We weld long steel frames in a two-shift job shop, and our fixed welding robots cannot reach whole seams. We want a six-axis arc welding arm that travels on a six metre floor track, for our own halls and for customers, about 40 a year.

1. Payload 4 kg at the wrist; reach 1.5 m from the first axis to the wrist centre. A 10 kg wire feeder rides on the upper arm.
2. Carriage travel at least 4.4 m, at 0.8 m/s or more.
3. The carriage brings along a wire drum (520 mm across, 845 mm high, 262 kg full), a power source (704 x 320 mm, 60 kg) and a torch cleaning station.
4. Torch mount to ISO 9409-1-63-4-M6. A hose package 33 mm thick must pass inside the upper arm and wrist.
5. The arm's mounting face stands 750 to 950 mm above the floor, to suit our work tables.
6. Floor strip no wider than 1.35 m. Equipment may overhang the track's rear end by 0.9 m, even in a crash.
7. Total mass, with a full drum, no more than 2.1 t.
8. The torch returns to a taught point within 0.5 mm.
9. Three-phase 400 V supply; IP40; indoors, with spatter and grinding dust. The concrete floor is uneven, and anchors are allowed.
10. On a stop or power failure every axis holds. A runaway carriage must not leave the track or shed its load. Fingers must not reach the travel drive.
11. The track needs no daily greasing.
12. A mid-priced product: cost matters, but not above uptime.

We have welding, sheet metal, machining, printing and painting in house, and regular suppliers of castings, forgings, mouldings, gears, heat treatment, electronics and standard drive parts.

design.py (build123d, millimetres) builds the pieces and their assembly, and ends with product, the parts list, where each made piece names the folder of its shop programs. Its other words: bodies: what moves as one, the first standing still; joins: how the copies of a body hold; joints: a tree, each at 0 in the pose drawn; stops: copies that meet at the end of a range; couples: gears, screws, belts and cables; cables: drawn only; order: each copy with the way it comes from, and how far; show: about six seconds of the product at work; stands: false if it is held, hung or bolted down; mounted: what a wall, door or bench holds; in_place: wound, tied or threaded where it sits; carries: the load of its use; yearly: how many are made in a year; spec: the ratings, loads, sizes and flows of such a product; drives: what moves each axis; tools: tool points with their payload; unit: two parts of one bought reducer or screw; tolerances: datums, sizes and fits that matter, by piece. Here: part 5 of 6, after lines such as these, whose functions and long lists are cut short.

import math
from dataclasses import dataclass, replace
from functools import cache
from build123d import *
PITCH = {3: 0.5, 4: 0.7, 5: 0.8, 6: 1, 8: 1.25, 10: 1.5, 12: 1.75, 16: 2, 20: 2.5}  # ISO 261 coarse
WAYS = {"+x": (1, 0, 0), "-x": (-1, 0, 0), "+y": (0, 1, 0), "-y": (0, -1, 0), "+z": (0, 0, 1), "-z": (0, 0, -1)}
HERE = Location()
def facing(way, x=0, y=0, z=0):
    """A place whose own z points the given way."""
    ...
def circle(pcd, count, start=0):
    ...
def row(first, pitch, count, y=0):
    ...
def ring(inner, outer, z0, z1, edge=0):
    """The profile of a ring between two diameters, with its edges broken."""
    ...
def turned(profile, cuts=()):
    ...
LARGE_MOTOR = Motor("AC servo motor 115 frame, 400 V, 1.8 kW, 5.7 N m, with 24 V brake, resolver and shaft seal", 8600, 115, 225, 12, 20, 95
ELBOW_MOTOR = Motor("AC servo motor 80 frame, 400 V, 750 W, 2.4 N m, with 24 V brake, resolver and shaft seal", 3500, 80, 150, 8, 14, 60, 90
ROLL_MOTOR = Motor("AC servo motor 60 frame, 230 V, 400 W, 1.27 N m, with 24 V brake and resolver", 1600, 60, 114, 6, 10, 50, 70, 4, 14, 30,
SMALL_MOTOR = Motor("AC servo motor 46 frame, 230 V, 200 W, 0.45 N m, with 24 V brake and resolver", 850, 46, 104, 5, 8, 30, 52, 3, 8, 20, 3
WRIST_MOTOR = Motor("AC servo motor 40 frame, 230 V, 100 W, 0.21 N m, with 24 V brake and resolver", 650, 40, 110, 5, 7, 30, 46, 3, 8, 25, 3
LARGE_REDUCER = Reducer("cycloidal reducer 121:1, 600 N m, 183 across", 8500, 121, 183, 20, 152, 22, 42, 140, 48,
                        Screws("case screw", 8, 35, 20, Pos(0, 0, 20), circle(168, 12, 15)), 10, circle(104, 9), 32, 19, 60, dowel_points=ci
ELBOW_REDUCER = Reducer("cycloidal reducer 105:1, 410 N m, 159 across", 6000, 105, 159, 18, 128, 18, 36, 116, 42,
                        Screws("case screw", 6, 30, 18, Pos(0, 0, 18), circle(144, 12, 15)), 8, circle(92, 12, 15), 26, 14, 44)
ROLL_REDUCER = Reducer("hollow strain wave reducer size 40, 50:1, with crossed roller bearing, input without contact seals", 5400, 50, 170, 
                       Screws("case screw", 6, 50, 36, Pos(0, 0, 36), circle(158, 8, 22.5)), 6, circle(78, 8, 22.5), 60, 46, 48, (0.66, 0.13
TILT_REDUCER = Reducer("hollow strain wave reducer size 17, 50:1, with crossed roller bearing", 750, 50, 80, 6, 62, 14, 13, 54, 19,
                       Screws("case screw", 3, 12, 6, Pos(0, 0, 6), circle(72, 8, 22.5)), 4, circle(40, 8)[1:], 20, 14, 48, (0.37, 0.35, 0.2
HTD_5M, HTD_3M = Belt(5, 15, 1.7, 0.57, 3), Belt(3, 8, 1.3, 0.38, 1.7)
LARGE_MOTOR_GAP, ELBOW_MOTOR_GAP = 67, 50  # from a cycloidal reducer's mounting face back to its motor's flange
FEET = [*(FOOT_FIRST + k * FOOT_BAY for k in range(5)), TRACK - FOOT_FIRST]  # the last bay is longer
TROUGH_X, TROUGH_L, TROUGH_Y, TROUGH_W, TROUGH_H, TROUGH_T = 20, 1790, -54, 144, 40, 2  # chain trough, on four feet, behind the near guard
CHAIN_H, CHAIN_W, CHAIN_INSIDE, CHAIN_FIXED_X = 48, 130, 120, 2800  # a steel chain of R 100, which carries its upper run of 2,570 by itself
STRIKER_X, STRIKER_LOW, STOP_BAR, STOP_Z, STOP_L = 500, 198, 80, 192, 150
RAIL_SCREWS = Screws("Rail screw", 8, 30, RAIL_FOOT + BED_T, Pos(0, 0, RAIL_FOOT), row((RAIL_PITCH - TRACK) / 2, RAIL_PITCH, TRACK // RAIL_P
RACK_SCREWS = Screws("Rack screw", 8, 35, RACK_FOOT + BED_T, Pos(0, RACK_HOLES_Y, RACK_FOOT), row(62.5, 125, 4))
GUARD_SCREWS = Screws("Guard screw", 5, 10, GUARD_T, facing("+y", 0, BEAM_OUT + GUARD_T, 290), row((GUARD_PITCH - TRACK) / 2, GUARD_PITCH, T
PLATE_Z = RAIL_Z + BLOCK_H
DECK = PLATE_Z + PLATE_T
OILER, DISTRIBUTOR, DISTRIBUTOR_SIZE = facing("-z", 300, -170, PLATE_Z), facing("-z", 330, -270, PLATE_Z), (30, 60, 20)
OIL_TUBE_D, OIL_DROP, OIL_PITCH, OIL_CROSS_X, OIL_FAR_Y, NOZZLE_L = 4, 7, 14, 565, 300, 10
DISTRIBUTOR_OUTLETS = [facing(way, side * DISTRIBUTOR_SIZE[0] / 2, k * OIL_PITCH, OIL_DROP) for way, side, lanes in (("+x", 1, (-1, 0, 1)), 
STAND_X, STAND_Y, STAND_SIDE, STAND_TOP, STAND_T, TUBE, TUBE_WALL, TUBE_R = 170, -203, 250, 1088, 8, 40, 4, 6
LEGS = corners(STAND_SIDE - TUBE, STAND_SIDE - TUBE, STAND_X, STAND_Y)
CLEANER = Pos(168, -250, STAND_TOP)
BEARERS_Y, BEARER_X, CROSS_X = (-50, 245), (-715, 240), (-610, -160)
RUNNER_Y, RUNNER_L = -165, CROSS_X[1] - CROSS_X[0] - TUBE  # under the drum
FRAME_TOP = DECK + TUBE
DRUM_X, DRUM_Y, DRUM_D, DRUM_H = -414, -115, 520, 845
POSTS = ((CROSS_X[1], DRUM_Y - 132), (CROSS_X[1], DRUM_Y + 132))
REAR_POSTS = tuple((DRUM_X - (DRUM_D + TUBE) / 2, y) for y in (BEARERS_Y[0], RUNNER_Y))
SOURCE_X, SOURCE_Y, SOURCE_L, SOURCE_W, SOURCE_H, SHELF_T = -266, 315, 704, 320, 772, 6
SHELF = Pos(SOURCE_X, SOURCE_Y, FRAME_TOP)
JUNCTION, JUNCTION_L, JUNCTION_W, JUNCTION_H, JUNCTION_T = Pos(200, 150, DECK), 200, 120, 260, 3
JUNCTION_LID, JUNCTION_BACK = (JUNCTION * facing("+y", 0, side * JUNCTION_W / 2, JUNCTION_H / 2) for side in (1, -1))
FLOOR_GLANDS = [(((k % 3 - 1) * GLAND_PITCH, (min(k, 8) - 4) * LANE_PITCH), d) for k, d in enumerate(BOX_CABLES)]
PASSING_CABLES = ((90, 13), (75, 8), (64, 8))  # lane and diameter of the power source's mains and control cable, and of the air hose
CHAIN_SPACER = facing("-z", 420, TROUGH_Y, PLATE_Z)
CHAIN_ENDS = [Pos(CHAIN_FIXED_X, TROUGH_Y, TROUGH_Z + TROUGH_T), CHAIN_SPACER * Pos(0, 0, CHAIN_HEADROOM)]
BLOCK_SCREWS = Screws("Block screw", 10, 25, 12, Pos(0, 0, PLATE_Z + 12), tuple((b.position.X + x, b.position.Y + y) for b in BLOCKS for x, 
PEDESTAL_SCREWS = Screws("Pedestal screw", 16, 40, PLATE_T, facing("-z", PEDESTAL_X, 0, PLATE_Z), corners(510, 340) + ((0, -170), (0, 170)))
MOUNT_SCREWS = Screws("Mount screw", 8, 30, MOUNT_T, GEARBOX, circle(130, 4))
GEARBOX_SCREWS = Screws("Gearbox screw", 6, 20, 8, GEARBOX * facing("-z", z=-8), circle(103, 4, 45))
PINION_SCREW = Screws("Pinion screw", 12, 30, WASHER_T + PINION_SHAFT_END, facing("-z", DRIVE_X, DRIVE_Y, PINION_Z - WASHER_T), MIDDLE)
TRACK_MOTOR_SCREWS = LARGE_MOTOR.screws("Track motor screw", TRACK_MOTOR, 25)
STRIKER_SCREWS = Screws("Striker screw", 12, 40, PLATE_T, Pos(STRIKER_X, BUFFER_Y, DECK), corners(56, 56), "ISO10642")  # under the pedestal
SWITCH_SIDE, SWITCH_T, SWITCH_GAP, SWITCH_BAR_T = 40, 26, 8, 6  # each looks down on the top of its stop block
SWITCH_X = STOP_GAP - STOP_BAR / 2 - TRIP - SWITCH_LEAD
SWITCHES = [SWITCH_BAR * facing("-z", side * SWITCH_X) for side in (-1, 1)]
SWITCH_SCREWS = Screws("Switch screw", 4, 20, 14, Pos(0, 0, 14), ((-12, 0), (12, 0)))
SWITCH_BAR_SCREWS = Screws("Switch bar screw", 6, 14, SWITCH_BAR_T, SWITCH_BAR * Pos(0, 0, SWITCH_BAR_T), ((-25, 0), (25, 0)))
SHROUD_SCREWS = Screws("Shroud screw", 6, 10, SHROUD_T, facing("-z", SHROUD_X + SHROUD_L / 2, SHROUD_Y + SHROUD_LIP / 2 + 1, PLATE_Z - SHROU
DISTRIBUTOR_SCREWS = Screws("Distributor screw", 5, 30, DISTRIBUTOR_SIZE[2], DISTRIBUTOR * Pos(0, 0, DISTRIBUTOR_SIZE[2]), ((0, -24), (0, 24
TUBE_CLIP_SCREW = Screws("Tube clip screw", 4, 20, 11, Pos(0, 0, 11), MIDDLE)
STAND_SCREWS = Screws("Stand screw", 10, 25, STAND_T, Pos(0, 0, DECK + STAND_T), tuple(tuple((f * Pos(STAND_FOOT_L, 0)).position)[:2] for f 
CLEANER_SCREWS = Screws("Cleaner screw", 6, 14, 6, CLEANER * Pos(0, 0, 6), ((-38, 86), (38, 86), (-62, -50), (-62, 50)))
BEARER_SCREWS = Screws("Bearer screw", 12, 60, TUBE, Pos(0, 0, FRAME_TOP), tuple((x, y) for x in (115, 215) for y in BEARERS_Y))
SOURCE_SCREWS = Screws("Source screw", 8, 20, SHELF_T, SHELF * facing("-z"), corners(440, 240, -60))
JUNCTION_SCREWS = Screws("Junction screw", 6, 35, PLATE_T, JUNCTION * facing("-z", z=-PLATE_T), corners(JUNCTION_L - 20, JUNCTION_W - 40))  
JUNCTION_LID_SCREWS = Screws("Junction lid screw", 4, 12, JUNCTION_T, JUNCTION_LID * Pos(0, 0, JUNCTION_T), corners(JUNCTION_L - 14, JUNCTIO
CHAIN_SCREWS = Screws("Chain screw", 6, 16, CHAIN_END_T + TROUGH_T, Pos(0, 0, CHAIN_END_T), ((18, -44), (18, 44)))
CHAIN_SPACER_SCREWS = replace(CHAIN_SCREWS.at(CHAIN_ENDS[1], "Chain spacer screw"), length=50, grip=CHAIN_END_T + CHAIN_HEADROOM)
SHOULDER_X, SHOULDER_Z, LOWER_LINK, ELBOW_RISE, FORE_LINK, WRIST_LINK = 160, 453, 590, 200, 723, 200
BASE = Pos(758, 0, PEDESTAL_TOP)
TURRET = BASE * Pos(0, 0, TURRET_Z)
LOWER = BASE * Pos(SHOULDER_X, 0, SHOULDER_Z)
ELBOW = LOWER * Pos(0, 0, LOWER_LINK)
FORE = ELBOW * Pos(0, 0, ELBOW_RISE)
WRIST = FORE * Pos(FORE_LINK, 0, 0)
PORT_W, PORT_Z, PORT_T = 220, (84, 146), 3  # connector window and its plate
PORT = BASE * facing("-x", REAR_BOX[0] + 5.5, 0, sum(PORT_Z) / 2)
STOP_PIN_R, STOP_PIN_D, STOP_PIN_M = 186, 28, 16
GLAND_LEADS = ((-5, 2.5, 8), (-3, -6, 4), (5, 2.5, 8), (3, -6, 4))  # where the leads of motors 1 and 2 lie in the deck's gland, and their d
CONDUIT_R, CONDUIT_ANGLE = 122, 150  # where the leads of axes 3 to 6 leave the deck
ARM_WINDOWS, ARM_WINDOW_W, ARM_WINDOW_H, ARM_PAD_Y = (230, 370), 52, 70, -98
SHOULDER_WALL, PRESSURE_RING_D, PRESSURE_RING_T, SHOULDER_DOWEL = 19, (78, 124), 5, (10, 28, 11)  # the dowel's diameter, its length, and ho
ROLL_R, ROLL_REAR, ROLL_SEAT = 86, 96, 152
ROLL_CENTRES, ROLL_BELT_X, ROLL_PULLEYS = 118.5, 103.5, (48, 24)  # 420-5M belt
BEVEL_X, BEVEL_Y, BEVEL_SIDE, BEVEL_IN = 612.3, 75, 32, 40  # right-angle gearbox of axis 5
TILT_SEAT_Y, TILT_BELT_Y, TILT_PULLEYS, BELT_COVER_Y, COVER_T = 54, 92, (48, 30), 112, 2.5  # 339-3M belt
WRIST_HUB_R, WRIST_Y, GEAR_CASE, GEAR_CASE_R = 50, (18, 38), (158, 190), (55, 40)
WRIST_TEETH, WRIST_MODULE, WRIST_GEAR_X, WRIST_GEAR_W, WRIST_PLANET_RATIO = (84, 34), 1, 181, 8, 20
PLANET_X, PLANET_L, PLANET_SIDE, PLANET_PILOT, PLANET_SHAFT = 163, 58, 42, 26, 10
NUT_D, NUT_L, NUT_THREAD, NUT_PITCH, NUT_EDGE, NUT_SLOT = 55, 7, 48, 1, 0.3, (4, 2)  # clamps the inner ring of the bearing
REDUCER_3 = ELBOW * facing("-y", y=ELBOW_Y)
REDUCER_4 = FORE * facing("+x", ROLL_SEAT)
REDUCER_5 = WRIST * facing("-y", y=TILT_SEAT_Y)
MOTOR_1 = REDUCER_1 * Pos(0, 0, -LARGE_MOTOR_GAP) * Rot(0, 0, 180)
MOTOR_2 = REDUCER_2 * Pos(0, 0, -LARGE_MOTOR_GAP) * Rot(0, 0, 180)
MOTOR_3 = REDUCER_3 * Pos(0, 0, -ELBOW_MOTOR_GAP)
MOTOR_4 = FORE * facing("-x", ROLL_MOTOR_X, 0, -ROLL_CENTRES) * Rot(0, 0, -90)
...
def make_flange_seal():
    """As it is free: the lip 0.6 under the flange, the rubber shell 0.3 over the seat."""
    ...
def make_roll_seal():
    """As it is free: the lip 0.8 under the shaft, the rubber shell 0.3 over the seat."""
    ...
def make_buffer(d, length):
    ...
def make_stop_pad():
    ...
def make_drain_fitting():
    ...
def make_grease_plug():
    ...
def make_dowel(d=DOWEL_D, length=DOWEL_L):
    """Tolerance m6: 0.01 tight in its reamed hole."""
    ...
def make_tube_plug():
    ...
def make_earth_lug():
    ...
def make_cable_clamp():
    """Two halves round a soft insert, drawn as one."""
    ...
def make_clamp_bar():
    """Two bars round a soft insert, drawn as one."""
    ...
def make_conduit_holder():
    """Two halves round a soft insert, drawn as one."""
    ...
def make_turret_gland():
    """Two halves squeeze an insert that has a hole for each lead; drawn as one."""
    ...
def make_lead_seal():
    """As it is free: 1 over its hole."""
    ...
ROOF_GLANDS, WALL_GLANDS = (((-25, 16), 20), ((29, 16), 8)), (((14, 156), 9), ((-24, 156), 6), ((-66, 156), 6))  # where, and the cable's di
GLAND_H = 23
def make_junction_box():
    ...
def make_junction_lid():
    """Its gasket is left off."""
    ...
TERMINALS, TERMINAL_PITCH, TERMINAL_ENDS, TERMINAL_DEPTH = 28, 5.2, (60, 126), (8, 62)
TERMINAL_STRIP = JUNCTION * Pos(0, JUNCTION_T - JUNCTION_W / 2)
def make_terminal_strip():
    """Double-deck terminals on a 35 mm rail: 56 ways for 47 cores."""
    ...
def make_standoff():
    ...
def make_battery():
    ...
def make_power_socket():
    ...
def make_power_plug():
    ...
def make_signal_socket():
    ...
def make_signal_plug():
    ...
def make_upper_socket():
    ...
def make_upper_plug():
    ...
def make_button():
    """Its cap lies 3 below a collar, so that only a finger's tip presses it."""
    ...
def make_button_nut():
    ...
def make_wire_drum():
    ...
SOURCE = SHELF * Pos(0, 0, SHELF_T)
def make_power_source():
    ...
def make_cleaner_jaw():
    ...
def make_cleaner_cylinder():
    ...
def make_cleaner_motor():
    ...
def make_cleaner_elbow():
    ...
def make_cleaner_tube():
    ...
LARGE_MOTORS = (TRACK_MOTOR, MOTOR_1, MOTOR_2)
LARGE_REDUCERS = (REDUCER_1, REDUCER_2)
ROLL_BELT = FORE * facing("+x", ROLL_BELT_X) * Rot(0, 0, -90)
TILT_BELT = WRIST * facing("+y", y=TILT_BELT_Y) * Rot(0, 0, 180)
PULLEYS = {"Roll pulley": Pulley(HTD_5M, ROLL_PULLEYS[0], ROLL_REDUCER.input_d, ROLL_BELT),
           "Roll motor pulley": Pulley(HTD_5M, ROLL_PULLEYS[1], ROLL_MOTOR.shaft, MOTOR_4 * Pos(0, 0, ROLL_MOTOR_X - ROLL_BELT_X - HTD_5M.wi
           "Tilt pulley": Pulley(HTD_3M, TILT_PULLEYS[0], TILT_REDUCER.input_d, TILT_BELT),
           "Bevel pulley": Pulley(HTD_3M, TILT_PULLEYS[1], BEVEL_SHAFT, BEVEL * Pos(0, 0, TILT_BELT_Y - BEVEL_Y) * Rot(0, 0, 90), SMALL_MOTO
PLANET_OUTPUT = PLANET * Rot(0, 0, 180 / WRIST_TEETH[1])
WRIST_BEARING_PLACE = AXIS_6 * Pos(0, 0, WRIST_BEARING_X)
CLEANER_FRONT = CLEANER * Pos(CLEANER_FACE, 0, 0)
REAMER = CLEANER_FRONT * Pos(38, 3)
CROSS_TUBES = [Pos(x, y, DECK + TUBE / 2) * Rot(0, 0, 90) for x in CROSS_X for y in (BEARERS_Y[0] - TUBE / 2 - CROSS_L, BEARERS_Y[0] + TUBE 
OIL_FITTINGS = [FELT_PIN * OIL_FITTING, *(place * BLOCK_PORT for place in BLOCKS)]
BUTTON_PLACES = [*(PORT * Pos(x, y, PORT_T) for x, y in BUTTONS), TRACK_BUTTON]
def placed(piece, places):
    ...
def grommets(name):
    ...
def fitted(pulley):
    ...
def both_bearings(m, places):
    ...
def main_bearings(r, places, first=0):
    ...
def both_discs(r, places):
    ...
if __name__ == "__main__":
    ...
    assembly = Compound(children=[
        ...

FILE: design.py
        *placed(make_cleaner_jaw(), [CLEANER_FRONT * Pos(10, -76), CLEANER_FRONT * Pos(16, -34, 4)]),  # Cleaner jaw
        CLEANER_FRONT * make_cleaner_cylinder(),  # Cleaner cylinder-1
        REAMER * make_cleaner_motor(),  # Cleaner motor-1
        REAMER * make_cleaner_elbow(),  # Cleaner elbow-1
        REAMER * make_cleaner_tube(),  # Cleaner tube-1
        *CLEANER_SCREWS.copies(),  # Cleaner screw
        *placed(make_bearer(), [Pos(BEARER_X[0], y, DECK + TUBE / 2) for y in BEARERS_Y]),  # Bearer
        *placed(make_cross_tube(), CROSS_TUBES),  # Cross tube
        Pos(CROSS_X[0] + TUBE / 2, RUNNER_Y, DECK + TUBE / 2) * make_runner(),  # Runner-1
        *placed(make_drum_post(), [Pos(x, y, FRAME_TOP) for x, y in POSTS]),  # Drum post
        facing("+x", BEARER_X[0], RUNNER_Y, DECK + TUBE / 2) * make_post_stub(),  # Post stub-1
        *placed(make_rear_post(), [Pos(x, y, FRAME_TOP) for x, y in REAR_POSTS]),  # Rear post
        SHELF * make_shelf(),  # Shelf-1
        *placed(make_tube_plug(), [facing("-y", *tube_end.position) for tube_end in CROSS_TUBES[::2]]),  # Tube plug
        *BEARER_SCREWS.copies(),  # Bearer screw
        Pos(DRUM_X, DRUM_Y, FRAME_TOP) * make_wire_drum(),  # Wire drum-1
        SOURCE * make_power_source(),  # Power source-1
        *SOURCE_SCREWS.copies(),  # Source screw
        JUNCTION * make_junction_box(),  # Junction box-1
        TERMINAL_STRIP * make_terminal_strip(),  # Terminal strip-1
        JUNCTION_LID * make_junction_lid(),  # Junction lid-1
        *JUNCTION_SCREWS.copies(),  # Junction screw
        *JUNCTION_LID_SCREWS.copies(),  # Junction lid screw
        *placed(make_standoff(), [board * Pos(x, y, -STANDOFF_H) for board in BOARDS for x, y in BOARD_HOLES]),  # Standoff
        *placed(make_board(), BOARDS),  # Measurement board
        *[screw for board in BOARDS for screw in BOARD_SCREWS.at(board).copies()],  # Board screw
        *placed(make_earth_lug(), EARTHS),  # Earth lug
        *[screw for earth in EARTHS[:3] for screw in EARTH_SCREW.at(earth).copies()],  # Earth screw
        *ARM_EARTH_SCREW.copies(),  # Arm earth screw
        CLAMP_BAR * make_clamp_bar(),  # Clamp bar-1
        *CLAMP_BAR_SCREWS.copies(),  # Clamp bar screw
        CABLE_CLAMP * make_cable_clamp(),  # Cable clamp-1
        *CABLE_CLAMP_SCREWS.at(CABLE_CLAMP).copies(),  # Cable clamp screw
        *grommets("Shroud grommet"),  # Shroud grommet
        TURRET_GLAND * make_turret_gland(),  # Turret gland-1
        *grommets("Arm grommet"),  # Arm grommet
        *placed(make_conduit_holder(), HOLDERS),  # Conduit holder
        *[screw for holder in (*HOLDERS, TURRET_GLAND) for screw in HOLDER_SCREWS.at(holder).copies()],  # Holder screw
        LEAD_SEAL * make_lead_seal(),  # Lead seal-1
        UPPER_SOCKET * make_upper_socket(),  # Upper socket-1
        UPPER_SOCKET * make_upper_plug(),  # Upper plug-1
        *UPPER_SOCKET_SCREWS.copies(),  # Upper socket screw
        *grommets("Forearm grommet"),  # Forearm grommet

        *placed(make_dowel(), [BASE * Pos(x, -y, -18) for x, y in BASE_DOWELS]),  # Base dowel
        BASE * make_base(),  # Base-1
        *BASE_SCREWS.copies(),  # Base screw
        BASE_LID * make_base_lid(),  # Base lid-1
        *LID_SCREWS.copies(),  # Lid screw
        PORT * make_connector_plate(),  # Connector plate-1
        *PORT_SCREWS.copies(),  # Port screw
        POWER_SOCKET * make_power_socket(),  # Power socket-1
        POWER_SOCKET * make_power_plug(),  # Power plug-1
        *POWER_SCREWS.copies(),  # Power socket screw
        SIGNAL_SOCKET * make_signal_socket(),  # Signal socket-1
        SIGNAL_SOCKET * make_signal_plug(),  # Signal plug-1
        *SOCKET_SCREWS.copies(),  # Socket screw
        *placed(make_button(), BUTTON_PLACES),  # Brake release button
        *placed(make_button_nut(), [place * Pos(0, 0, -PORT_T) for place in BUTTON_PLACES]),  # Button nut
        *placed(make_battery(), BATTERIES),  # Backup battery

        *[screw for battery in BATTERIES for screw in BATTERY_SCREWS.at(battery).copies()],  # Battery screw
        *placed(make_grease_plug(), GREASE_DRAINS + GREASE_INLETS),  # Grease plug
        *placed(make_drain_fitting(), DRAIN_FITTINGS),  # Drain fitting
        TURRET * make_turret(),  # Turret-1
        STOP_PIN * make_stop_pin(),  # Stop pin-1
        *placed(make_stop_pad(), STOP_PADS),  # Stop pad
        *[screw for pad in STOP_PADS for screw in PAD_SCREWS.at(pad).copies()],  # Stop pad screw
        LOWER * make_lower_arm(),  # Lower arm-1
        SHOULDER_PIN * Pos(0, 0, -SHOULDER_DOWEL[2]) * make_dowel(*SHOULDER_DOWEL[:2]),  # Shoulder dowel-1
        PRESSURE_RING * make_pressure_ring(),  # Pressure ring-1
        ARM_COVER * make_arm_cover(),  # Arm cover-1
        *ARM_COVER_SCREWS.copies(),  # Arm cover screw
        ELBOW * make_elbow_housing(),  # Elbow housing-1
        *placed(make_buffer(30, 36), ELBOW_BUFFER_PLACES),  # Elbow buffer
        ELBOW_COVER * make_elbow_cover(),  # Elbow cover-1
        *ELBOW_COVER_SCREWS.copies(),  # Elbow cover screw
        ROLL_COVER * make_roll_cover(),  # Roll cover-1
        *ROLL_COVER_SCREWS.copies(),  # Roll cover screw
        *ROLL_EAR_SCREW.copies(),  # Roll ear screw
        HOSE_GUIDE * make_hose_guide(),  # Hose guide-1
        *HOSE_GUIDE_SCREWS.copies(),  # Hose guide screw
        *placed(turned(ring(HOSE_GUIDE_SCREWS.size, INSERT_D, -INSERT_L, 0)), INSERTS),  # Guide insert
        HOSE_GUIDE * make_hatch_cover(),  # Hatch cover-1
        *HATCH_SCREWS.copies(),  # Hatch screw
        NOSE * make_nose(),  # Nose-1
        NOSE * Pos(0, 0, NOSE_L - SEAL_W - 1) * make_roll_seal(),  # Roll seal-1
        ROLL_TUBE * make_roll_tube(),  # Roll tube-1
        FORE * make_forearm(),  # Forearm-1
        *COLLAR_SCREWS.copies(),  # Collar screw
        SIDE_COVER * make_side_cover(),  # Side cover-1
        *SIDE_COVER_SCREWS.copies(),  # Side cover screw
        BELT_COVER * make_belt_cover(),  # Belt cover-1
        *BELT_COVER_SCREWS.copies(),  # Belt cover screw
        WRIST * make_wrist_body(),  # Wrist body-1
        LEAD_TUBE * make_lead_tube(),  # Lead tube-1
        WRIST_COVER * make_wrist_cover(),  # Wrist cover-1
        *WRIST_COVER_SCREWS.copies(),  # Wrist cover screw
        MOTOR_HOOD * make_motor_hood(),  # Motor hood-1
        *HOOD_SCREWS.copies(),  # Hood screw
        WRIST_BEARING_PLACE * make_wrist_bearing(True),  # Flange bearing outer-1
        WRIST_BEARING_PLACE * make_wrist_bearing(False),  # Flange bearing inner-1
        WRIST_BEARING_PLACE * Pos(0, 0, -NUT_L) * make_flange_nut(),  # Flange nut-1
        CLAMP_RING * make_clamp_ring(),  # Clamp ring-1
        *CLAMP_SCREWS.copies(),  # Clamp screw
        AXIS_6 * Pos(0, 0, WRIST_LINK) * make_tool_flange(),  # Tool flange-1
        GEAR_COVER * make_gear_cover(),  # Gear cover-1
        GEAR_COVER * make_flange_seal(),  # Flange seal-1
        *GEAR_COVER_SCREWS.copies(),  # Gear cover screw

        *placed(make_reducer_case(LARGE_REDUCER), LARGE_REDUCERS),  # Large reducer case
        *placed(make_cycloid_carrier(LARGE_REDUCER), LARGE_REDUCERS),  # Large reducer output
        *placed(make_input_gear(LARGE_REDUCER, LARGE_MOTOR, LARGE_MOTOR_GAP), [m * Pos(0, 0, LARGE_MOTOR_GAP) for m in LARGE_MOTORS[1:]]),  # Large reducer input
        *both_discs(LARGE_REDUCER, LARGE_REDUCERS),  # Large reducer disc
        *main_bearings(LARGE_REDUCER, LARGE_REDUCERS),  # Large reducer bearing
        *placed(make_reducer_seal(LARGE_REDUCER), LARGE_REDUCERS),  # Large reducer seal
        REDUCER_3 * make_reducer_case(ELBOW_REDUCER),  # Elbow reducer case-1
        REDUCER_3 * make_cycloid_carrier(ELBOW_REDUCER),  # Elbow reducer output-1
        REDUCER_3 * make_input_gear(ELBOW_REDUCER, ELBOW_MOTOR, ELBOW_MOTOR_GAP),  # Elbow reducer input-1
        *INPUT_SCREWS[0].copies(),  # Input 1 screw
        *INPUT_SCREWS[1].copies(),  # Input 2 screw
        *INPUT_SCREWS[2].copies(),  # Input 3 screw
        *both_discs(ELBOW_REDUCER, [REDUCER_3]),  # Elbow reducer disc
        *main_bearings(ELBOW_REDUCER, [REDUCER_3]),  # Elbow reducer bearing
        REDUCER_3 * make_reducer_seal(ELBOW_REDUCER),  # Elbow reducer seal-1
        REDUCER_4 * make_reducer_case(ROLL_REDUCER),  # Roll reducer case-1
        REDUCER_4 * make_flexspline(ROLL_REDUCER),  # Roll reducer output-1
        REDUCER_4 * make_wave_generator(ROLL_REDUCER),  # Roll reducer input-1
        *main_bearings(ROLL_REDUCER, [REDUCER_4], 1),  # Roll reducer bearing
        *placed(make_input_bearing(ROLL_REDUCER), [REDUCER_4 * Pos(0, 0, z) for z in input_bearings(ROLL_REDUCER)]),  # Roll reducer input bearing
        REDUCER_4 * make_reducer_seal(ROLL_REDUCER),  # Roll reducer seal-1
        REDUCER_5 * make_reducer_case(TILT_REDUCER),  # Tilt reducer case-1
        REDUCER_5 * make_flexspline(TILT_REDUCER),  # Tilt reducer output-1
        REDUCER_5 * make_wave_generator(TILT_REDUCER),  # Tilt reducer input-1
        *main_bearings(TILT_REDUCER, [REDUCER_5], 1),  # Tilt reducer bearing
        REDUCER_5 * make_reducer_seal(TILT_REDUCER),  # Tilt reducer seal-1
        *CASE_SCREWS[0].copies(),  # Axis 1 case screw
        *CASE_SCREWS[1].copies(),  # Axis 2 case screw
        *CASE_SCREWS[2].copies(),  # Axis 3 case screw
        *CASE_SCREWS[3].copies(),  # Axis 4 case screw
        *CASE_SCREWS[4].copies(),  # Axis 5 case screw
        *OUTPUT_SCREWS[0].copies(),  # Axis 1 output screw
        *OUTPUT_SCREWS[1].copies(),  # Axis 2 output screw
        *OUTPUT_SCREWS[2].copies(),  # Axis 3 output screw
        *OUTPUT_SCREWS[3].copies(),  # Axis 4 output screw
        *OUTPUT_SCREWS[4].copies(),  # Axis 5 output screw
        fitted(PULLEYS["Roll pulley"]),  # Roll pulley-1
        fitted(PULLEYS["Roll motor pulley"]),  # Roll motor pulley-1
        MOTOR_PLATE * make_motor_plate(),  # Motor plate-1
        *MOTOR_PLATE_SCREWS.copies(),  # Motor plate screw
        ROLL_BELT * make_belt(HTD_5M, ROLL_PULLEYS, ROLL_CENTRES),  # Roll belt-1
        fitted(PULLEYS["Tilt pulley"]),  # Tilt pulley-1
        fitted(PULLEYS["Bevel pulley"]),  # Bevel pulley-1
        *[screw for pulley in PULLEYS.values() for screw in pulley.screws()],  # Pulley screw
        TILT_BELT * make_belt(HTD_3M, TILT_PULLEYS, FORE_LINK - BEVEL_X),  # Tilt belt-1
        BEVEL * make_bevel_case(),  # Bevel box case-1
        BEVEL * Rot(0, 0, 90) * make_bevel_output(),  # Bevel box output-1
        MOTOR_5 * make_bevel_input(),  # Bevel box input-1
        *BEVEL_SCREWS.copies(),  # Bevel box screw
        PLANET * make_planet_case(),  # Wrist gearbox case-1
        PLANET_OUTPUT * make_planet_output(),  # Wrist gearbox output-1
        MOTOR_6 * make_planet_sun(),  # Wrist gearbox sun-1
        PLANET_OUTPUT * Pos(0, 0, WRIST_GEAR_X - PLANET_X) * make_wrist_pinion(),  # Wrist pinion-1
        *PLANET_SCREWS.copies(),  # Planet screw

        *placed(make_motor_housing(LARGE_MOTOR), LARGE_MOTORS),  # Large motor housing
        *placed(make_motor_cover(LARGE_MOTOR), LARGE_MOTORS),  # Large motor cover
        *placed(make_motor_stator(LARGE_MOTOR), LARGE_MOTORS),  # Large motor stator
        *placed(make_motor_rotor(LARGE_MOTOR), LARGE_MOTORS),  # Large motor rotor
        *placed(make_motor_shaft(LARGE_MOTOR), LARGE_MOTORS),  # Large motor shaft
        *placed(make_motor_brake(LARGE_MOTOR), LARGE_MOTORS),  # Large motor brake
        *placed(make_motor_brake_disc(LARGE_MOTOR), LARGE_MOTORS),  # Large motor brake disc
        *placed(make_resolver_stator(LARGE_MOTOR), LARGE_MOTORS),  # Large motor resolver stator
        *placed(make_resolver_rotor(LARGE_MOTOR), LARGE_MOTORS),  # Large motor resolver rotor
        *both_bearings(LARGE_MOTOR, LARGE_MOTORS),  # Large motor bearing
        MOTOR_3 * make_motor_housing(ELBOW_MOTOR),  # Elbow motor housing-1
        MOTOR_3 * make_motor_cover(ELBOW_MOTOR),  # Elbow motor cover-1
        MOTOR_3 * make_motor_stator(ELBOW_MOTOR),  # Elbow motor stator-1
        MOTOR_3 * make_motor_rotor(ELBOW_MOTOR),  # Elbow motor rotor-1
        MOTOR_3 * make_motor_shaft(ELBOW_MOTOR),  # Elbow motor shaft-1
        MOTOR_3 * make_motor_brake(ELBOW_MOTOR),  # Elbow motor brake-1
        MOTOR_3 * make_motor_brake_disc(ELBOW_MOTOR),  # Elbow motor brake disc-1
        MOTOR_3 * make_resolver_stator(ELBOW_MOTOR),  # Elbow motor resolver stator-1
        MOTOR_3 * make_resolver_rotor(ELBOW_MOTOR),  # Elbow motor resolver rotor-1
        *both_bearings(ELBOW_MOTOR, [MOTOR_3]),  # Elbow motor bearing
        MOTOR_4 * make_motor_housing(ROLL_MOTOR),  # Roll motor housing-1
        MOTOR_4 * make_motor_cover(ROLL_MOTOR),  # Roll motor cover-1
        MOTOR_4 * make_motor_stator(ROLL_MOTOR),  # Roll motor stator-1
        MOTOR_4 * make_motor_rotor(ROLL_MOTOR),  # Roll motor rotor-1
        MOTOR_4 * make_motor_shaft(ROLL_MOTOR),  # Roll motor shaft-1
        MOTOR_4 * make_motor_brake(ROLL_MOTOR),  # Roll motor brake-1
        MOTOR_4 * make_motor_brake_disc(ROLL_MOTOR),  # Roll motor brake disc-1
        MOTOR_4 * make_resolver_stator(ROLL_MOTOR),  # Roll motor resolver stator-1
        MOTOR_4 * make_resolver_rotor(ROLL_MOTOR),  # Roll motor resolver rotor-1
        *both_bearings(ROLL_MOTOR, [MOTOR_4]),  # Roll motor bearing
        MOTOR_5 * make_motor_housing(SMALL_MOTOR),  # Small motor housing-1
        MOTOR_5 * make_motor_cover(SMALL_MOTOR),  # Small motor cover-1
        MOTOR_5 * make_motor_stator(SMALL_MOTOR),  # Small motor stator-1
        MOTOR_5 * make_motor_rotor(SMALL_MOTOR),  # Small motor rotor-1
        MOTOR_5 * make_motor_shaft(SMALL_MOTOR),  # Small motor shaft-1
        MOTOR_5 * make_motor_brake(SMALL_MOTOR),  # Small motor brake-1
        MOTOR_5 * make_motor_brake_disc(SMALL_MOTOR),  # Small motor brake disc-1
        MOTOR_5 * make_resolver_stator(SMALL_MOTOR),  # Small motor resolver stator-1
        MOTOR_5 * make_resolver_rotor(SMALL_MOTOR),  # Small motor resolver rotor-1
        *both_bearings(SMALL_MOTOR, [MOTOR_5]),  # Small motor bearing
        MOTOR_6 * make_motor_housing(WRIST_MOTOR),  # Wrist motor housing-1
        MOTOR_6 * make_motor_cover(WRIST_MOTOR),  # Wrist motor cover-1
        MOTOR_6 * make_motor_stator(WRIST_MOTOR),  # Wrist motor stator-1
        MOTOR_6 * make_motor_rotor(WRIST_MOTOR),  # Wrist motor rotor-1
        MOTOR_6 * make_motor_shaft(WRIST_MOTOR),  # Wrist motor shaft-1
        MOTOR_6 * make_motor_brake(WRIST_MOTOR),  # Wrist motor brake-1
        MOTOR_6 * make_motor_brake_disc(WRIST_MOTOR),  # Wrist motor brake disc-1
        MOTOR_6 * make_resolver_stator(WRIST_MOTOR),  # Wrist motor resolver stator-1
        MOTOR_6 * make_resolver_rotor(WRIST_MOTOR),  # Wrist motor resolver rotor-1
        *both_bearings(WRIST_MOTOR, [MOTOR_6]),  # Wrist motor bearing
        *placed(make_motor_o_ring(LARGE_MOTOR), LARGE_MOTORS),  # Large motor O-ring
        MOTOR_3 * make_motor_o_ring(ELBOW_MOTOR),  # Elbow motor O-ring-1
        *placed(make_motor_shaft_seal(LARGE_MOTOR), LARGE_MOTORS),  # Large motor shaft seal
        MOTOR_3 * make_motor_shaft_seal(ELBOW_MOTOR),  # Elbow motor shaft seal-1
        *placed(make_motor_plugs(LARGE_MOTOR), [place * plugs_place(LARGE_MOTOR) for place in LARGE_MOTORS]),  # Large motor plugs
        MOTOR_3 * plugs_place(ELBOW_MOTOR) * make_motor_plugs(ELBOW_MOTOR),  # Elbow motor plugs-1
        MOTOR_4 * plugs_place(ROLL_MOTOR) * make_motor_plugs(ROLL_MOTOR),  # Roll motor plugs-1
        MOTOR_5 * plugs_place(SMALL_MOTOR, True) * make_motor_plugs(SMALL_MOTOR),  # Small motor plugs-1
        MOTOR_6 * plugs_place(WRIST_MOTOR) * make_motor_plugs(WRIST_MOTOR),  # Wrist motor plugs-1
        *MOTOR_SCREWS[0].copies(),  # Motor 1 screw
        *MOTOR_SCREWS[1].copies(),  # Motor 2 screw
        *MOTOR_SCREWS[2].copies(),  # Motor 3 screw
        *MOTOR_SCREWS[3].copies(),  # Motor 4 screw
        *MOTOR_SCREWS[4].copies(),  # Motor 5 screw
        *MOTOR_SCREWS[5].copies(),  # Motor 6 screw
        *HUB_SCREWS[0].copies(),  # Track hub screw
        *HUB_SCREWS[1].copies(),  # Bevel hub screw
        *HUB_SCREWS[2].copies(),  # Wrist hub screw
    ])

ORANGE, FRAME_GREY, LIGHT_GREY, DARK_GREY = "#e0621a paint", "#9c9894 paint", "#b4b4b4 paint", "#6e6e6e paint"
S355, S235, IRON, A356, BAR_AL = "structural steel S355", "mild steel S235", "cast iron", "aluminium A356", "aluminium 6061-T6"
MADE = {
    (S355, FRAME_GREY): ("Foot web", "Sole", "Stiffener", "Slope plate", "Middle plate", "Beam", "Beam cap", "Rack seat", "Stop block", "Chain pad", "Chain spacer", "Striker", "Switch bar"),
    (S355, "#c8c4c0 paint"): ("Carriage plate",),
    (S355, "#a8a4a0 paint"): ("Pedestal foot", "Pedestal head"),
    (S235, "#a8a4a0 paint"): ("Pedestal wall", "Pedestal back"),
    (S355, "#d01010 paint"): ("Rail seat",),
    (S235, FRAME_GREY): ("Trough", "Shroud", "Shroud end"),
    (S235, LIGHT_GREY): ("Guard", "Guard gusset", "Stand leg", "Stand foot", "Stand top"),
    (S355, DARK_GREY): ("Bearer", "Cross tube", "Runner", "Drum post", "Rear post", "Post stub", "Shelf"),
    ("steel C45", "#1414d2 paint"): ("Rack",),  # the teeth's flanks, like the rails' tracks, are bare, oiled steel
    ("steel C45", "#9a9420 zinc steel"): ("Gearbox mount",),
    ("steel C45", "blackened steel"): ("Pinion spacer", "Felt pin", "Flange nut"),
    ("steel C45", ORANGE): ("Stop pin", "Pressure ring"),
    (S355, "zinc steel"): ("End washer",),
    (S235, "zinc steel"): ("Clamp ring",),
    (BAR_AL, "aluminium"): ("Motor plate",),
    ("case-hardening steel 16MnCr5", "steel"): ("Pinion", "Wrist pinion"),
    ("alloy steel 42CrMo4", "blackened steel"): ("Tool flange",),
    (IRON, ORANGE): ("Base", "Turret"),
    (A356, ORANGE): ("Lower arm", "Elbow housing", "Forearm", "Wrist body"),
    (BAR_AL, ORANGE): ("Nose", "Roll tube", "Base lid", "Gear cover"),
    ("aluminium 5052-H32", ORANGE): ("Connector plate", "Arm cover"),
    ("PA12", ORANGE): ("Elbow cover", "Roll cover", "Side cover", "Belt cover", "Wrist cover", "Motor hood"),
    ("PA12", "black plastic"): ("Hose guide", "Hatch cover", "Lead tube"),
    ("FR4", "green"): ("Measurement board",),
}
# All screws go in with thread locker, which also seals the threads that open into grease or oil; the reducers' faces take flange sealant. Neither is listed
SCREW_SETS = {  # those on the outside are painted with the piece that they hold
    None: [RAIL_SCREWS, RACK_SCREWS, CHAIN_SCREWS, BLOCK_SCREWS, STRIKER_SCREWS, SWITCH_SCREWS, PEDESTAL_SCREWS, MOUNT_SCREWS, GEARBOX_SCREWS, TRACK_MOTOR_SCREWS, PINION_SCREW, FELT_SCREW,
           STAND_SCREWS, CLEANER_SCREWS, BEARER_SCREWS, SOURCE_SCREWS, JUNCTION_SCREWS, JUNCTION_LID_SCREWS, BOARD_SCREWS, SOCKET_SCREWS, BATTERY_SCREWS, CLAMP_SCREWS, PLANET_SCREWS,
           CHAIN_SPACER_SCREWS, CLAMP_BAR_SCREWS, DISTRIBUTOR_SCREWS, TUBE_CLIP_SCREW,
           SWITCH_BAR_SCREWS, SHROUD_SCREWS, EARTH_SCREW, ARM_EARTH_SCREW, POWER_SCREWS, HOLDER_SCREWS, CABLE_CLAMP_SCREWS, MOTOR_PLATE_SCREWS, HOSE_GUIDE_SCREWS, HATCH_SCREWS, UPPER_SOCKET_SCREWS,
           *MOTOR_SCREWS, *INPUT_SCREWS, *HUB_SCREWS],
    LIGHT_GREY: [GUARD_SCREWS],
    ORANGE: [BASE_SCREWS, LID_SCREWS, PORT_SCREWS, ARM_COVER_SCREWS, ELBOW_COVER_SCREWS, ROLL_COVER_SCREWS, PAD_SCREWS, COLLAR_SCREWS, SIDE_COVER_SCREWS, BELT_COVER_SCREWS, WRIST_COVER_SCREWS,
             HOOD_SCREWS, ROLL_EAR_SCREW, BEVEL_SCREWS, GEAR_COVER_SCREWS, *CASE_SCREWS, *OUTPUT_SCREWS],
}
GEARBOX_NAME = "planetary gearbox 10:1, 110 across, 32 shaft, 180 N m"
BEVEL_NAME = "right-angle bevel gearbox 1:1, 32 cube"
PLANET_NAME = "two-stage planetary gearbox 20:1, 42 square, 58 long, 3 arcmin"
CLEANER_NAME = "pneumatic torch cleaning station, 24 V"
POWER_NAME = "rectangular power connector size 16 B, 40 pins and earth, 500 V, 16 A a pin, keyed and latched, with cord grip"
JUNCTION_NAME = "junction box 200 x 260 x 120, IP65, with 15 glands and 28 double-deck terminals, 500 V, 20 A"
UPPER_NAME = "round connector M27, 26 pins, 250 V, 7.5 A a pin, IP67, keyed, with angled cord grip"

def named(name, count, first=1):
    return [f"{name}-{k}" for k in range(first, first + count)]


def heads(screws, sets=1, skip=0):
    return named(screws.name, sets * len(screws.points), 1 + skip * len(screws.points))


def tapped(cuts):
    return [{"male": False, "d": cut.d, "pitch": PITCH[cut.d], "from": list((cut.place * Pos(x, y)).position), "to": list((cut.place * Pos(x, y, -cut.depth)).position)}
            for cut in cuts if cut.kind == "tap" for x, y in cut.points]


def male(d, z0, z1, pitch=None):
    return {"male": True, "d": d, "pitch": pitch or PITCH[d], "from": [0, 0, z0], "to": [0, 0, z1]}


def bought(title, finish, material, grams, threads=()):
    return {"bought": title, "finish": finish, "material": material, "grams": round(grams, 1), **({"threads": list(threads)} if threads else {})}


THREADS = {  # where made pieces screw into each other
    "Stop pin": [male(STOP_PIN_M, -STOP_PIN_RELIEF[1], -STOP_PIN_THREAD)], "Turret": tapped(cut for cut in TURRET_CUTS if cut.d == STOP_PIN_M),
    "Felt pin": [male(12, FELT_PIN_TOP + 3, FELT_PIN_TOP + 13)], "Carriage plate": tapped(cut for cut in CARRIAGE_CUTS if cut.d == 12),
    "Tool flange": [male(NUT_THREAD, TOOL_FLANGE_OUTER[0][1], TOOL_FLANGE_OUTER[2][1], NUT_PITCH)], "Flange nut": [{**male(NUT_THREAD, 0, NUT_L, NUT_PITCH), "male": False}],
}
MOTOR_STILL = {"housing": (ORANGE, "aluminium", 0.2), "cover": (ORANGE, "aluminium", 0.12), "stator": ("copper", "steel", 0.33), "brake": ("blackened steel", "steel", 0.13),
               "resolver stator": ("copper", "steel", 0.015), "plugs": (ORANGE, "PA6", 0.003)}
MOTOR_TURNING = {"rotor": ("dark grey paint", "steel", 0.09), "shaft": ("steel", "steel", 0.07), "brake disc": ("brown plastic", "bakelite", 0.006), "resolver rotor": ("steel", "steel", 0.01)}
MOTOR_SEALS = {"O-ring": ("black rubber", "rubber NBR", 0.0003), "shaft seal": ("black rubber", "rubber FKM", 0.0003)}
MOTORS = {"Large": LARGE_MOTOR, "Elbow": ELBOW_MOTOR, "Roll": ROLL_MOTOR, "Small": SMALL_MOTOR, "Wrist": WRIST_MOTOR}
REDUCERS = {"Large": LARGE_REDUCER, "Elbow": ELBOW_REDUCER, "Roll": ROLL_REDUCER, "Tilt": TILT_REDUCER}


def motor_pieces(size, m):
    parts = {**MOTOR_STILL, **MOTOR_TURNING, "bearing": ("steel", "steel", 0.01), **(MOTOR_SEALS if m.frame > 60 else {})}
    centre = tapped(m.centre_screw().threads()) if m.frame > 60 else ()
    return {f"{size} motor {part}": bought(m.title, finish, material, share * m.grams, centre if part == "shaft" else ()) for part, (finish, material, share) in parts.items()}


def reducer_pieces(size, r):
    cycloid = "cycloidal" in r.title
    parts = {"case": (ORANGE, "steel", r.shares[0]), "output": ("steel", "steel", r.shares[1]), "input": ("steel", "steel", r.shares[2]),
             "bearing": ("steel", "steel", 0.03), "seal": ("black rubber", "rubber NBR", 0.0004), **({"disc": ("steel", "steel", 0.1)} if cycloid else {}),
             **({"input bearing": ("steel", "steel", 0.005)} if r.input_bearing else {})}
    return {f"{size} reducer {part}": bought(r.title, finish, material, share * r.grams, tapped(r.output_cuts()) if part == "output" else ()) for part, (finish, material, share) in parts.items()}


def still(size, n=1):
    """The parts of one motor that stand with its housing."""
    return [f"{size} motor {part}-{n}" for part in (*MOTOR_STILL, *(MOTOR_SEALS if MOTORS[size].frame > 60 else []))] + named(f"{size} motor bearing", 2, 2 * n - 1)


def turning(size, n=1):
    return [f"{size} motor {part}-{n}" for part in MOTOR_TURNING]


def motor(size, n=1):
    return still(size, n) + turning(size, n)


def case(size, n=1):
    bearings = named(f"{size} reducer bearing", 2, 2 * n - 1) if "cycloidal" in REDUCERS[size].title else [f"{size} reducer bearing-{n}"]
    return [f"{size} reducer case-{n}", f"{size} reducer seal-{n}", *bearings, *named(f"{size} reducer input bearing", bool(REDUCERS[size].input_bearing))]


def output(size, n=1):
    return [f"{size} reducer output-{n}", *(named(f"{size} reducer disc", 2, 2 * n - 1) if "cycloidal" in REDUCERS[size].title else []),
            *named(f"{size} reducer input bearing", bool(REDUCERS[size].input_bearing), 2)]


def reducer(size, n=1):
    return case(size, n) + output(size, n) + [f"{size} reducer input-{n}"]


def put(copies, way, travel, **more):
    return {"put": [copies] if isinstance(copies, str) else copies, "from": list(WAYS[way] if isinstance(way, str) else way), "travel": travel, **more}


def along(place):
    return [round(v, 3) for v in Plane(place).z_dir]


def moved(copies, *path, **more):
    return {"put": [copies] if isinstance(copies, str) else copies, "path": [list(move) for move in path], **more}


def drive_in(screws, sets=1, skip=0, place=HERE, travel=None):
    return put(heads(screws, sets, skip), along(place * screws.place), travel or screws.length + 2)


def set_screws(name):
    """The copies that hold one pulley, each with the way that it comes from."""
    seats = [(title, pulley.place * seat) for title, pulley in PULLEYS.items() for seat in pulley.seats()]
    return {f"Pulley screw-{k}": along(seat) for k, (title, seat) in enumerate(seats, 1) if title == name}


def fit_pulley(name, way):
    return put(f"{name}-1", way, 28), *(put(screw, side, 16) for screw, side in set_screws(name).items())


def group(name, first, *steps):
    return {"group": name, "steps": [{"put": [first] if isinstance(first, str) else first}, *steps]}


def hinge(name, on, moves, place, axis, **more):
    return {"name": name, "type": "hinge", "on": on, "moves": moves, "at": list(place.position), "axis": list(WAYS[axis]), **more}


def welds(pairs):
    return [[a, b, "weld"] for a, b in pairs]


# MAG fillet welds; the guards' lengths and the pedestal's seams are butt welded
FOOT_WELDS = [(f"Foot web-{2 * k + web}", piece) for k in range(len(FEET)) for web in (1, 2)
              for piece in (*named("Sole", 2, 2 * k + 1), *named("Stiffener", 2, 2 * k + 1), *named("Slope plate", 2, 2 * k + 1), f"Middle plate-{k + 1}", "Beam-1", "Beam-2")]
GUARDS = [[f"Guard gusset-{2 * k + 1}", *named("Guard", len(GUARD_LENGTHS), k * len(GUARD_LENGTHS) + 1), f"Guard gusset-{2 * k + 2}"] for k in range(2)]
FRAME_WELDS = [*((f"Beam-{(k + 1) // 2}", f"Beam cap-{k}") for k in range(1, 5)), ("Beam-1", "Rail seat-1"), ("Beam-2", "Rail seat-2"), ("Beam-1", "Rack seat-1"), ("Beam-1", "Stop block-1"),
               ("Beam-1", "Stop block-2"), ("Trough-1", "Middle plate-1"), ("Trough-1", "Middle plate-2"), ("Trough-1", "Trough-2"), ("Trough-2", "Middle plate-3"), ("Trough-2", "Middle plate-4"), ("Trough-2", "Chain pad-1"),
               *(seam for guard in GUARDS for seam in zip(guard, guard[1:]))]
CARRIAGE_WELDS = [*((wall, other) for wall in ("Pedestal wall-1", "Pedestal back-1") for other in ("Pedestal foot-1", "Pedestal head-1")), ("Pedestal wall-1", "Pedestal back-1"),
                  *((f"Stand leg-{k}", other) for k in range(1, 5) for other in (f"Stand foot-{k}", "Stand top-1")),
                  *(("Bearer-1", cross) for cross in named("Cross tube", 4)), *((f"Cross tube-{k}", other) for k in (2, 4) for other in ("Bearer-2", "Shelf-1")), ("Bearer-2", "Shelf-1"),
                  ("Cross tube-1", "Runner-1"), ("Cross tube-3", "Runner-1"), ("Cross tube-3", "Drum post-1"), ("Cross tube-4", "Drum post-2"),
                  ("Bearer-1", "Rear post-1"), ("Cross tube-1", "Post stub-1"), ("Post stub-1", "Rear post-2"),
                  *(("Shroud-1", end) for end in named("Shroud end", 2))]
CLEANER_PARTS = ["Cleaner body-1", "Cleaner slide-1", *named("Cleaner jaw", 2), "Cleaner cylinder-1", "Cleaner motor-1", "Cleaner elbow-1", "Cleaner tube-1"]
GEARBOX_PARTS = ["Track gearbox case-1", "Track gearbox output-1", "Track gearbox sun-1"]
BEVEL_PARTS = ["Bevel box case-1", "Bevel box output-1", "Bevel box input-1"]
PLANET_PARTS = ["Wrist gearbox case-1", "Wrist gearbox output-1", "Wrist gearbox sun-1"]
GEARING = 0.78  # efficiency of a reducer with its first stage


def axis_drive(joint, size, n, ratio, torque, speed, limit, drag=0, cooling=1):
    """torque: the motor's rated one, which it gives three times over for a moment; limit: the reducer's peak; drag: what a hollow input shaft takes, at the motor;
    cooling: the share of its rating that the motor keeps where it is mounted."""
    rated, peak = (round((share * torque - drag) * ratio * GEARING) for share in (cooling, 3))
    return {"joint": joint, "by": [f"{size} motor stator-{n}", f"{size} motor rotor-{n}"], "rated": rated, "peak": min(peak, limit), "speed": speed, "brake": True}


def on(body, frame, *points):
    """Corners of a cable's way, which move with the body."""
    return [(body, (frame * Pos(*point)).position) for point in points]


def polar(radius, angle, z):
    return radius * math.cos(math.radians(angle)), radius * math.sin(math.radians(angle)), z


def cable(d, way, bend=32, finish="black rubber"):
    """Rounds each corner of the way to the bend's radius, or as far as its legs allow."""
    points = [point for _, point in way]
    legs = [(b - a).normalized() for a, b in zip(points, points[1:])]
    need = [0, *(math.tan(math.radians(a.get_angle(b)) / 2) for a, b in zip(legs, legs[1:])), 0]
    room = [(b - a).length / max(need[k] + need[k + 1], 0.01) for k, (a, b) in enumerate(zip(points, points[1:]))]
    through = [(way[0][0], points[0], legs[0])]
    for k in range(1, len(way) - 1):
        back = need[k] * min(bend, room[k - 1], room[k])
        for point, leg in ((points[k] - legs[k - 1] * back, legs[k - 1]), (points[k] + legs[k] * back, legs[k])):
            if (point - through[-1][1]).length > 2 and (point - points[-1]).length > 2:
                through.append((way[k][0], point, leg))
    through.append((way[-1][0], points[-1], legs[-1]))
    return {"d": d, "finish": finish, "through": [[body, [round(v, 2) for v in point], [round(v, 3) for v in leg]] for body, point, leg in through]}


def beside(way, u, v):
    """The way of one lead of a harness, which keeps its place in the bundle."""
    points = [point for _, point in way]
    legs = [(b - a).normalized() for a, b in zip(points, points[1:])]
    shift, lead = Vector(0, u, v), []
    for (body, point), before, after in zip(way, [legs[0], *legs], [*legs, legs[-1]]):
        mitre = (before + after).normalized()
        shift -= before * (shift.dot(mitre) / before.dot(mitre))
        lead.append((body, point + shift))
        shift -= after * shift.dot(after)
    return lead


# The arm's harness, from the base to the forearm: fine-stranded screened leads in polyurethane sheaths, whose crimped contacts go into their plugs after threading
IN_BASE = [*on("carriage", CABLE_CLAMP, (-34, 0, CLAMP_H / 2), (82, 0, CLAMP_H / 2)), *on("carriage", BASE, *(polar(140, a, 45) for a in (140, 95, 50, 5))),
           *on("turret", BASE, *(polar(126, a, 128) for a in (5, 48, 88)))]
# The conduits behind the lower arm are as long as axis 2 needs at +150 degrees, and axis 3 at +80.
SHOULDER_LOOP = [*on("turret", BASE, polar(CONDUIT_R, CONDUIT_ANGLE, 800)), *on("lower arm", LOWER, (-165, -15, 345), (-135, -15, ARM_WINDOWS[0]), (0, -15, ARM_WINDOWS[0]))]
ELBOW_LOOP = [*on("lower arm", LOWER, (0, -25, ARM_WINDOWS[1]), (-140, 62, 335)), *on("elbow", ELBOW, (-205, 100, -120)), *on("elbow", HOLDERS[3], (0, 0, 100))]
TO_ELBOW = [*IN_BASE, *on("turret", BASE, polar(126, 120, 128), polar(CONDUIT_R, CONDUIT_ANGLE, 128)), *SHOULDER_LOOP,
            *on("lower arm", LOWER, *((0, -138, z) for z in ARM_WINDOWS)), *ELBOW_LOOP, *on("elbow", HOLDERS[3], (0, 0, -40))]
# Round the hose guide the leads lie in 2 1/4 loose turns, which tighten to R 28 and open to R 41 as axis 4 rolls: they bend and don't twist.
COIL_R, COIL_START, COIL_STEPS, CHANNEL_R = 33, 252, 17, 18.2
RESOLVER_PLUGS, LINK_PLUGS, BATTERY_PLUG = row(-50, 20, 6, -28), ((30, 4), (48, 4)), (-40, 26)  # on the measurement board; the link comes in and goes on


def to_plug(body, place, m, lead, reach, rearward=False):
    x, y, z = motor_plugs(m, rearward)[lead]
    return on(body, place, (x, y, z + (-reach if rearward else reach)), (x, y, z))


def from_board(n, plug, rise):
    return on("carriage", BOARDS[n], (*plug, BOARD_T), (*plug, rise))


def in_connector(k):
    return circle(8, 4, 45)[(1, 2, 3, 0)[k]]


def through_axis_4(k):
    """The way of one of the four leads, k = 0 to 3, from the plug on the elbow to the forearm's room."""
    (u, v), rank, (x, y, z) = in_connector(k), k - 1.5, UPPER_OUTLET
    round_axis = lambda radius, angle, reach: (reach, *polar(radius, angle - 90, 0)[:2])
    _, side, low = round_axis(CHANNEL_R, 16 * rank, 0)
    corner_r, pitch = COIL_R / math.cos(math.radians(22.5)), (ROLL_WINDOW_X - COIL_START) / (COIL_STEPS - 1)
    coil = [round_axis(corner_r, 45 * (n + 1), COIL_START + pitch * n - 5.2 * rank) for n in range(COIL_STEPS - 1)]
    return [*on("elbow", UPPER_SOCKET, (x, y + u, z + v), (x + 9, y + u, z + v)),
            *on("elbow", FORE, *((reach, side, low) for reach in (ROLL_REAR - 14, COIL_START - 20 - 4 * rank)), *coil[:COIL_STEPS // 2]),
            *on("forearm", FORE, *coil[COIL_STEPS // 2:], (ROLL_WINDOW_X - u, COIL_R - 5, -30), (ROLL_WINDOW_X - u, COIL_R - 5, v), (ROLL_WINDOW_X - u, FORE_CABLE[0] + u, v), (385, FORE_CABLE[0] + u, v))]


def upper_place(axis, lead):
    return 1 - lead if axis == 5 else 2 + lead


def motor_lead(axis, lead, d, u, v):
    """Lead 0 brings the phases and the brake's pair from the power socket; lead 1 takes the resolver to the board. Those of motors 5 and 6 end at the socket on the elbow."""
    way = beside(IN_BASE if axis < 3 else TO_ELBOW, u, v)
    start = from_board(0, RESOLVER_PLUGS[axis - 1], 26 + 4 * axis) if lead else on("carriage", POWER_SOCKET, (u, -v, -18), (u, -v, -60))
    if axis < 3:
        x, y, _ = GLAND_LEADS[2 * axis - 2 + lead]
        way += on("turret", TURRET_GLAND, (x, y, v - 121), (x, y, 42 + 12 * lead))
    ends = {1: lambda: to_plug("turret", MOTOR_1, LARGE_MOTOR, lead, 34),
            2: lambda: on("turret", BASE, (70, 104, 345 - 14 * lead)) + to_plug("turret", MOTOR_2, LARGE_MOTOR, lead, 31),
            3: lambda: to_plug("elbow", MOTOR_3, ELBOW_MOTOR, lead, 34),
            4: lambda: on("elbow", ELBOW, (40, ROLL_CABLE[0] - 4, 68 + 6 * lead)) + on("elbow", LEAD_SEAL, *((0, ROLL_LEADS[lead][0], z) for z in (-36, 16))) + to_plug("elbow", MOTOR_4, ROLL_MOTOR, lead, 16)}
    to_socket = lambda: on("elbow", UPPER_SOCKET, *((*in_connector(upper_place(axis, lead))[::-1], z) for z in (-48 - in_connector(upper_place(axis, lead))[1], -18)))
    return cable(d, start + way + ends.get(axis, to_socket)(), 15 if axis > 4 else 28)


def upper_lead(axis, lead, d):
    """From the plug on the elbow to motor 5 or 6."""
    side, way = 2 * lead - 1, through_axis_4(upper_place(axis, lead))
    if axis == 5:
        return cable(d, way + to_plug("forearm", MOTOR_5, SMALL_MOTOR, lead, 26, True), 15)
    abreast, (_, plug_y, _) = side * (4.6 - d / 2), (WRIST.inverse() * MOTOR_6 * Pos(*motor_plugs(WRIST_MOTOR)[lead])).position
    duct_x, duct_z, floor = sum(DUCT_X) / 2 + 3 + abreast, sum(DUCT_Z) / 2, WRIST_GROOVE_Y + 2.5
    way += on("forearm", FORE, *((x, BEVEL_Y - 3 * side, -29) for x in (440, 610)), *((x, y, abreast) for x, y in ((660, 70), (660, 118), (FORE_LINK, 118))))
    way += on("wrist", WRIST, (0, floor, abreast), (75, floor, abreast), (duct_x, WRIST_Y[1] - 4, abreast), (duct_x, WRIST_Y[1] - 4, duct_z), (duct_x, plug_y, duct_z), (105, plug_y, duct_z))
    return cable(d, way + to_plug("wrist", MOTOR_6, WRIST_MOTOR, lead, 14), 15)


def conduit(start, loop, end):
    """Between two holders, each given with its body."""
    return cable(CONDUIT_D, on(*start, (0, 0, HOLDER_H - 12)) + loop + on(*end, (0, 0, HOLDER_H - 12)), 50, "black plastic")


ARM_LEADS = ((1, 0, 8, -9.2, 0), (1, 1, 4, -8, -6.4), (2, 0, 8, 9.2, 0), (2, 1, 4, 8, -6.4), (3, 0, 6, -2.4, 7.3), (3, 1, 4, 2.8, 7),
             (4, 0, 5, 2.4, -6.8), (4, 1, 4, -2.4, -7), (5, 0, 5, 2.4, 2.4), (5, 1, 4, -2.2, 2.2), (6, 0, 5, -2.4, -2.4), (6, 1, 4, 2.2, -2.2))
CHAIN_LOW, CHAIN_HIGH = ((end * Pos(0, 0, CHAIN_H / 2)).position.Z for end in CHAIN_ENDS)
CHAIN_LOOP, CHAIN_D, LANE_Z, TURN_Y = 180, CHAIN_INSIDE / 4, PLATE_Z - CLAMP_BAR_DROP, 32
ENTRIES_Y = JUNCTION_T + sum(TERMINAL_DEPTH) / 2 - JUNCTION_W / 2


def from_chain(y):
    """Out of the chain's end, and round into the lane at y; the turns lie one inside the other."""
    start, reach = CHAIN_SPACER.position.X, y - TURN_Y
    return on("carriage", HERE, (start, TURN_Y - reach, CHAIN_HIGH), (start + 20 + reach, TURN_Y - reach, CHAIN_HIGH), (start + 20 + reach, y, LANE_Z))


def to_terminals(k):
    """Up from its lane through a gland in the junction box's floor."""
    (u, v), _ = FLOOR_GLANDS[k]
    x, y, z = 1.4 * u, ENTRIES_Y + v / 2, TERMINAL_ENDS[0]
    return on("carriage", JUNCTION, (u, v, LANE_Z - DECK), (u, v, -GLAND_H - 1), (u, v, JUNCTION_T), (u, v, 16), (x, y, z - 14), (x, y, z))


def from_terminals(x, rise, y=0):
    return on("carriage", JUNCTION, (x, ENTRIES_Y + y, TERMINAL_ENDS[1]), (x, ENTRIES_Y + y, TERMINAL_ENDS[1] + rise))


def earth_lead(n, *way):
    return cable(3, on("carriage" if n else "track", EARTHS[n], (12, 0, 2.8), (36, 0, 2.8)) + list(way), 10, "#9acd32 plastic")


def through_wall(n, reach, inside=ENTRIES_Y):
    (u, z), _ = WALL_GLANDS[n]
    return on("carriage", JUNCTION, (u, inside, z), (u, -JUNCTION_W / 2 - reach, z))


def through_roof(n, *heights):
    return on("carriage", JUNCTION, *((*ROOF_GLANDS[n][0], JUNCTION_H + z) for z in heights))


def oil_tube(outlet, fitting, *corners):
    """From the distributor, past the corners at the level of its outlets."""
    way = on("carriage", HERE, *((x, y, PLATE_Z - OIL_DROP) for x, y in corners))
    return cable(OIL_TUBE_D, on("carriage", DISTRIBUTOR * DISTRIBUTOR_OUTLETS[outlet], (0, 0, 0)) + way + on("carriage", OIL_FITTINGS[fitting], (0, 0, 95), (0, 0, 6)), 15, "clear")


OIL_LANES, OIL_CROSSINGS = [DISTRIBUTOR.position.Y + k * OIL_PITCH for k in (1, 0, -1)], (OIL_CROSS_X - OIL_PITCH / 2, OIL_CROSS_X + OIL_PITCH / 2)
CABLES = [
    *(motor_lead(*lead) for lead in ARM_LEADS),
    *(upper_lead(axis, lead, d) for axis, lead, d, _, _ in ARM_LEADS if axis > 4),
    cable(6, from_board(0, LINK_PLUGS[0], 45) + on("carriage", SIGNAL_SOCKET, (0, 0, -55), (0, 0, -18)), 20),
    *(cable(1.6, from_board(n, (BATTERY_PLUG[0] + side, BATTERY_PLUG[1]), rise) + on("carriage", BATTERIES[n], (0, side - 20, 44), (0, side - 20, 18)), 10, finish)
      for n, rise in enumerate((22, 38)) for side, finish in ((-1, "red plastic"), (1, "black plastic"))),
    *(cable(2.8, on("carriage", PORT, (x, y, PORT_T - 22), (x, y, z), (x + 24, -34, z), (u, -34, z), (u, -14, z), (u, -14, PORT_T - 18)), 9)
      for k, (x, y) in enumerate(BUTTONS) for u, z in [(16 + 3.5 * k, -32 - 3 * k)]),
    cable(2.8, from_terminals(-56, 30, 20) + on("carriage", TRACK_BUTTON, (0, 0, -50), (0, 0, -22)), 9),
    earth_lead(0, *on("track", CHAIN_ENDS[0], (90, 0, 24), (0, 0, 24))),
    earth_lead(1, *on("carriage", EARTHS[1], (36, 0, CLAMP_BAR_DROP)), *to_terminals(len(FLOOR_GLANDS) - 1)),
    earth_lead(2, *on("carriage", POWER_SOCKET, (-30, 6, -110), (-30, 6, -18))),
    earth_lead(2, *beside(TO_ELBOW, 6.6, 5.8)[:-len(ELBOW_LOOP) - 2], *on("lower arm", EARTH_WAY, (0, 0, -44), (0, 0, 26)), *on("lower arm", EARTHS[3], (32, 0, 26), (32, 0, 2.8), (12, 0, 2.8))),
    conduit(("turret", HOLDERS[0]), SHOULDER_LOOP, ("lower arm", HOLDERS[1])),
    conduit(("lower arm", HOLDERS[2]), ELBOW_LOOP, ("elbow", HOLDERS[3])),
    # The cables lie side by side on the chain's middle line, and bend at R 101.75: the screened ones at 10 diameters or more, the mains at 7.8.
    # A shelf over them takes the weld return and the gas. The filled chain is drawn as four thick cables
    *(cable(CHAIN_D, [*on("track", HERE, (CHAIN_FIXED_X, y, CHAIN_LOW)), *on("carriage", HERE, (CHAIN_LOOP, y, CHAIN_LOW), (CHAIN_LOOP, y, CHAIN_HIGH), (CHAIN_SPACER.position.X, y, CHAIN_HIGH))], 120, "black plastic")
      for y, _ in row(TROUGH_Y - 1.5 * CHAIN_D, CHAIN_D, 4)),
    *(cable(d, from_chain(y) + to_terminals(k), 70) for k, (y, d) in enumerate(LANES[:7])),
    *(cable(d, from_chain(y) + on("carriage", HERE, (x, y, LANE_Z), (x, y, 560), (x, SOURCE_Y - SOURCE_W / 2, 560)), 58) for (y, d), x in zip(PASSING_CABLES, (-34, -55))),  # to the power source
    *(cable(d, from_chain(y) + on("carriage", HERE, (-12, y, LANE_Z), (-12, y, 520), *((LEGS[1][0] - 35, LEGS[1][1] + 35, z) for z in (620, STAND_TOP + 40)))
            + on("carriage", CLEANER, (-20, 120, 40), (-20, 78, 40)), 32, "#3a6ad0 plastic") for y, d in PASSING_CABLES[2:]),  # air
    *(cable(LANES[k][1], on("carriage", switch, (0, -SWITCH_SIDE / 2, SWITCH_T / 2), (0, -52, SWITCH_T / 2), (0, -52, 94)) + on("carriage", HERE, *corner, (x, LANES[k][0], LANE_Z)) + to_terminals(k), 16)
      for k, switch, x, corner in ((7, SWITCHES[0], 600, [(600, -136, 352)]), (8, SWITCHES[1], STRIKER_X + SWITCH_X, []))),
    # from the junction box; the arm's cable loses its sheath in the gland, and its cores fan out in four bundles
    cable(20, through_roof(0, -JUNCTION_T, 150) + on("carriage", POWER_SOCKET, (0, 0, 185), (0, 0, 98)), 70),
    *(cable(8, from_terminals(x, 22, 18) + [(body, point + Vector(u, v, 0)) for body, point in through_roof(0, -30, -JUNCTION_T)], 30) for x, (u, v) in zip((-44, -10, -28, 30), circle(12, 4, 135)[::-1])),
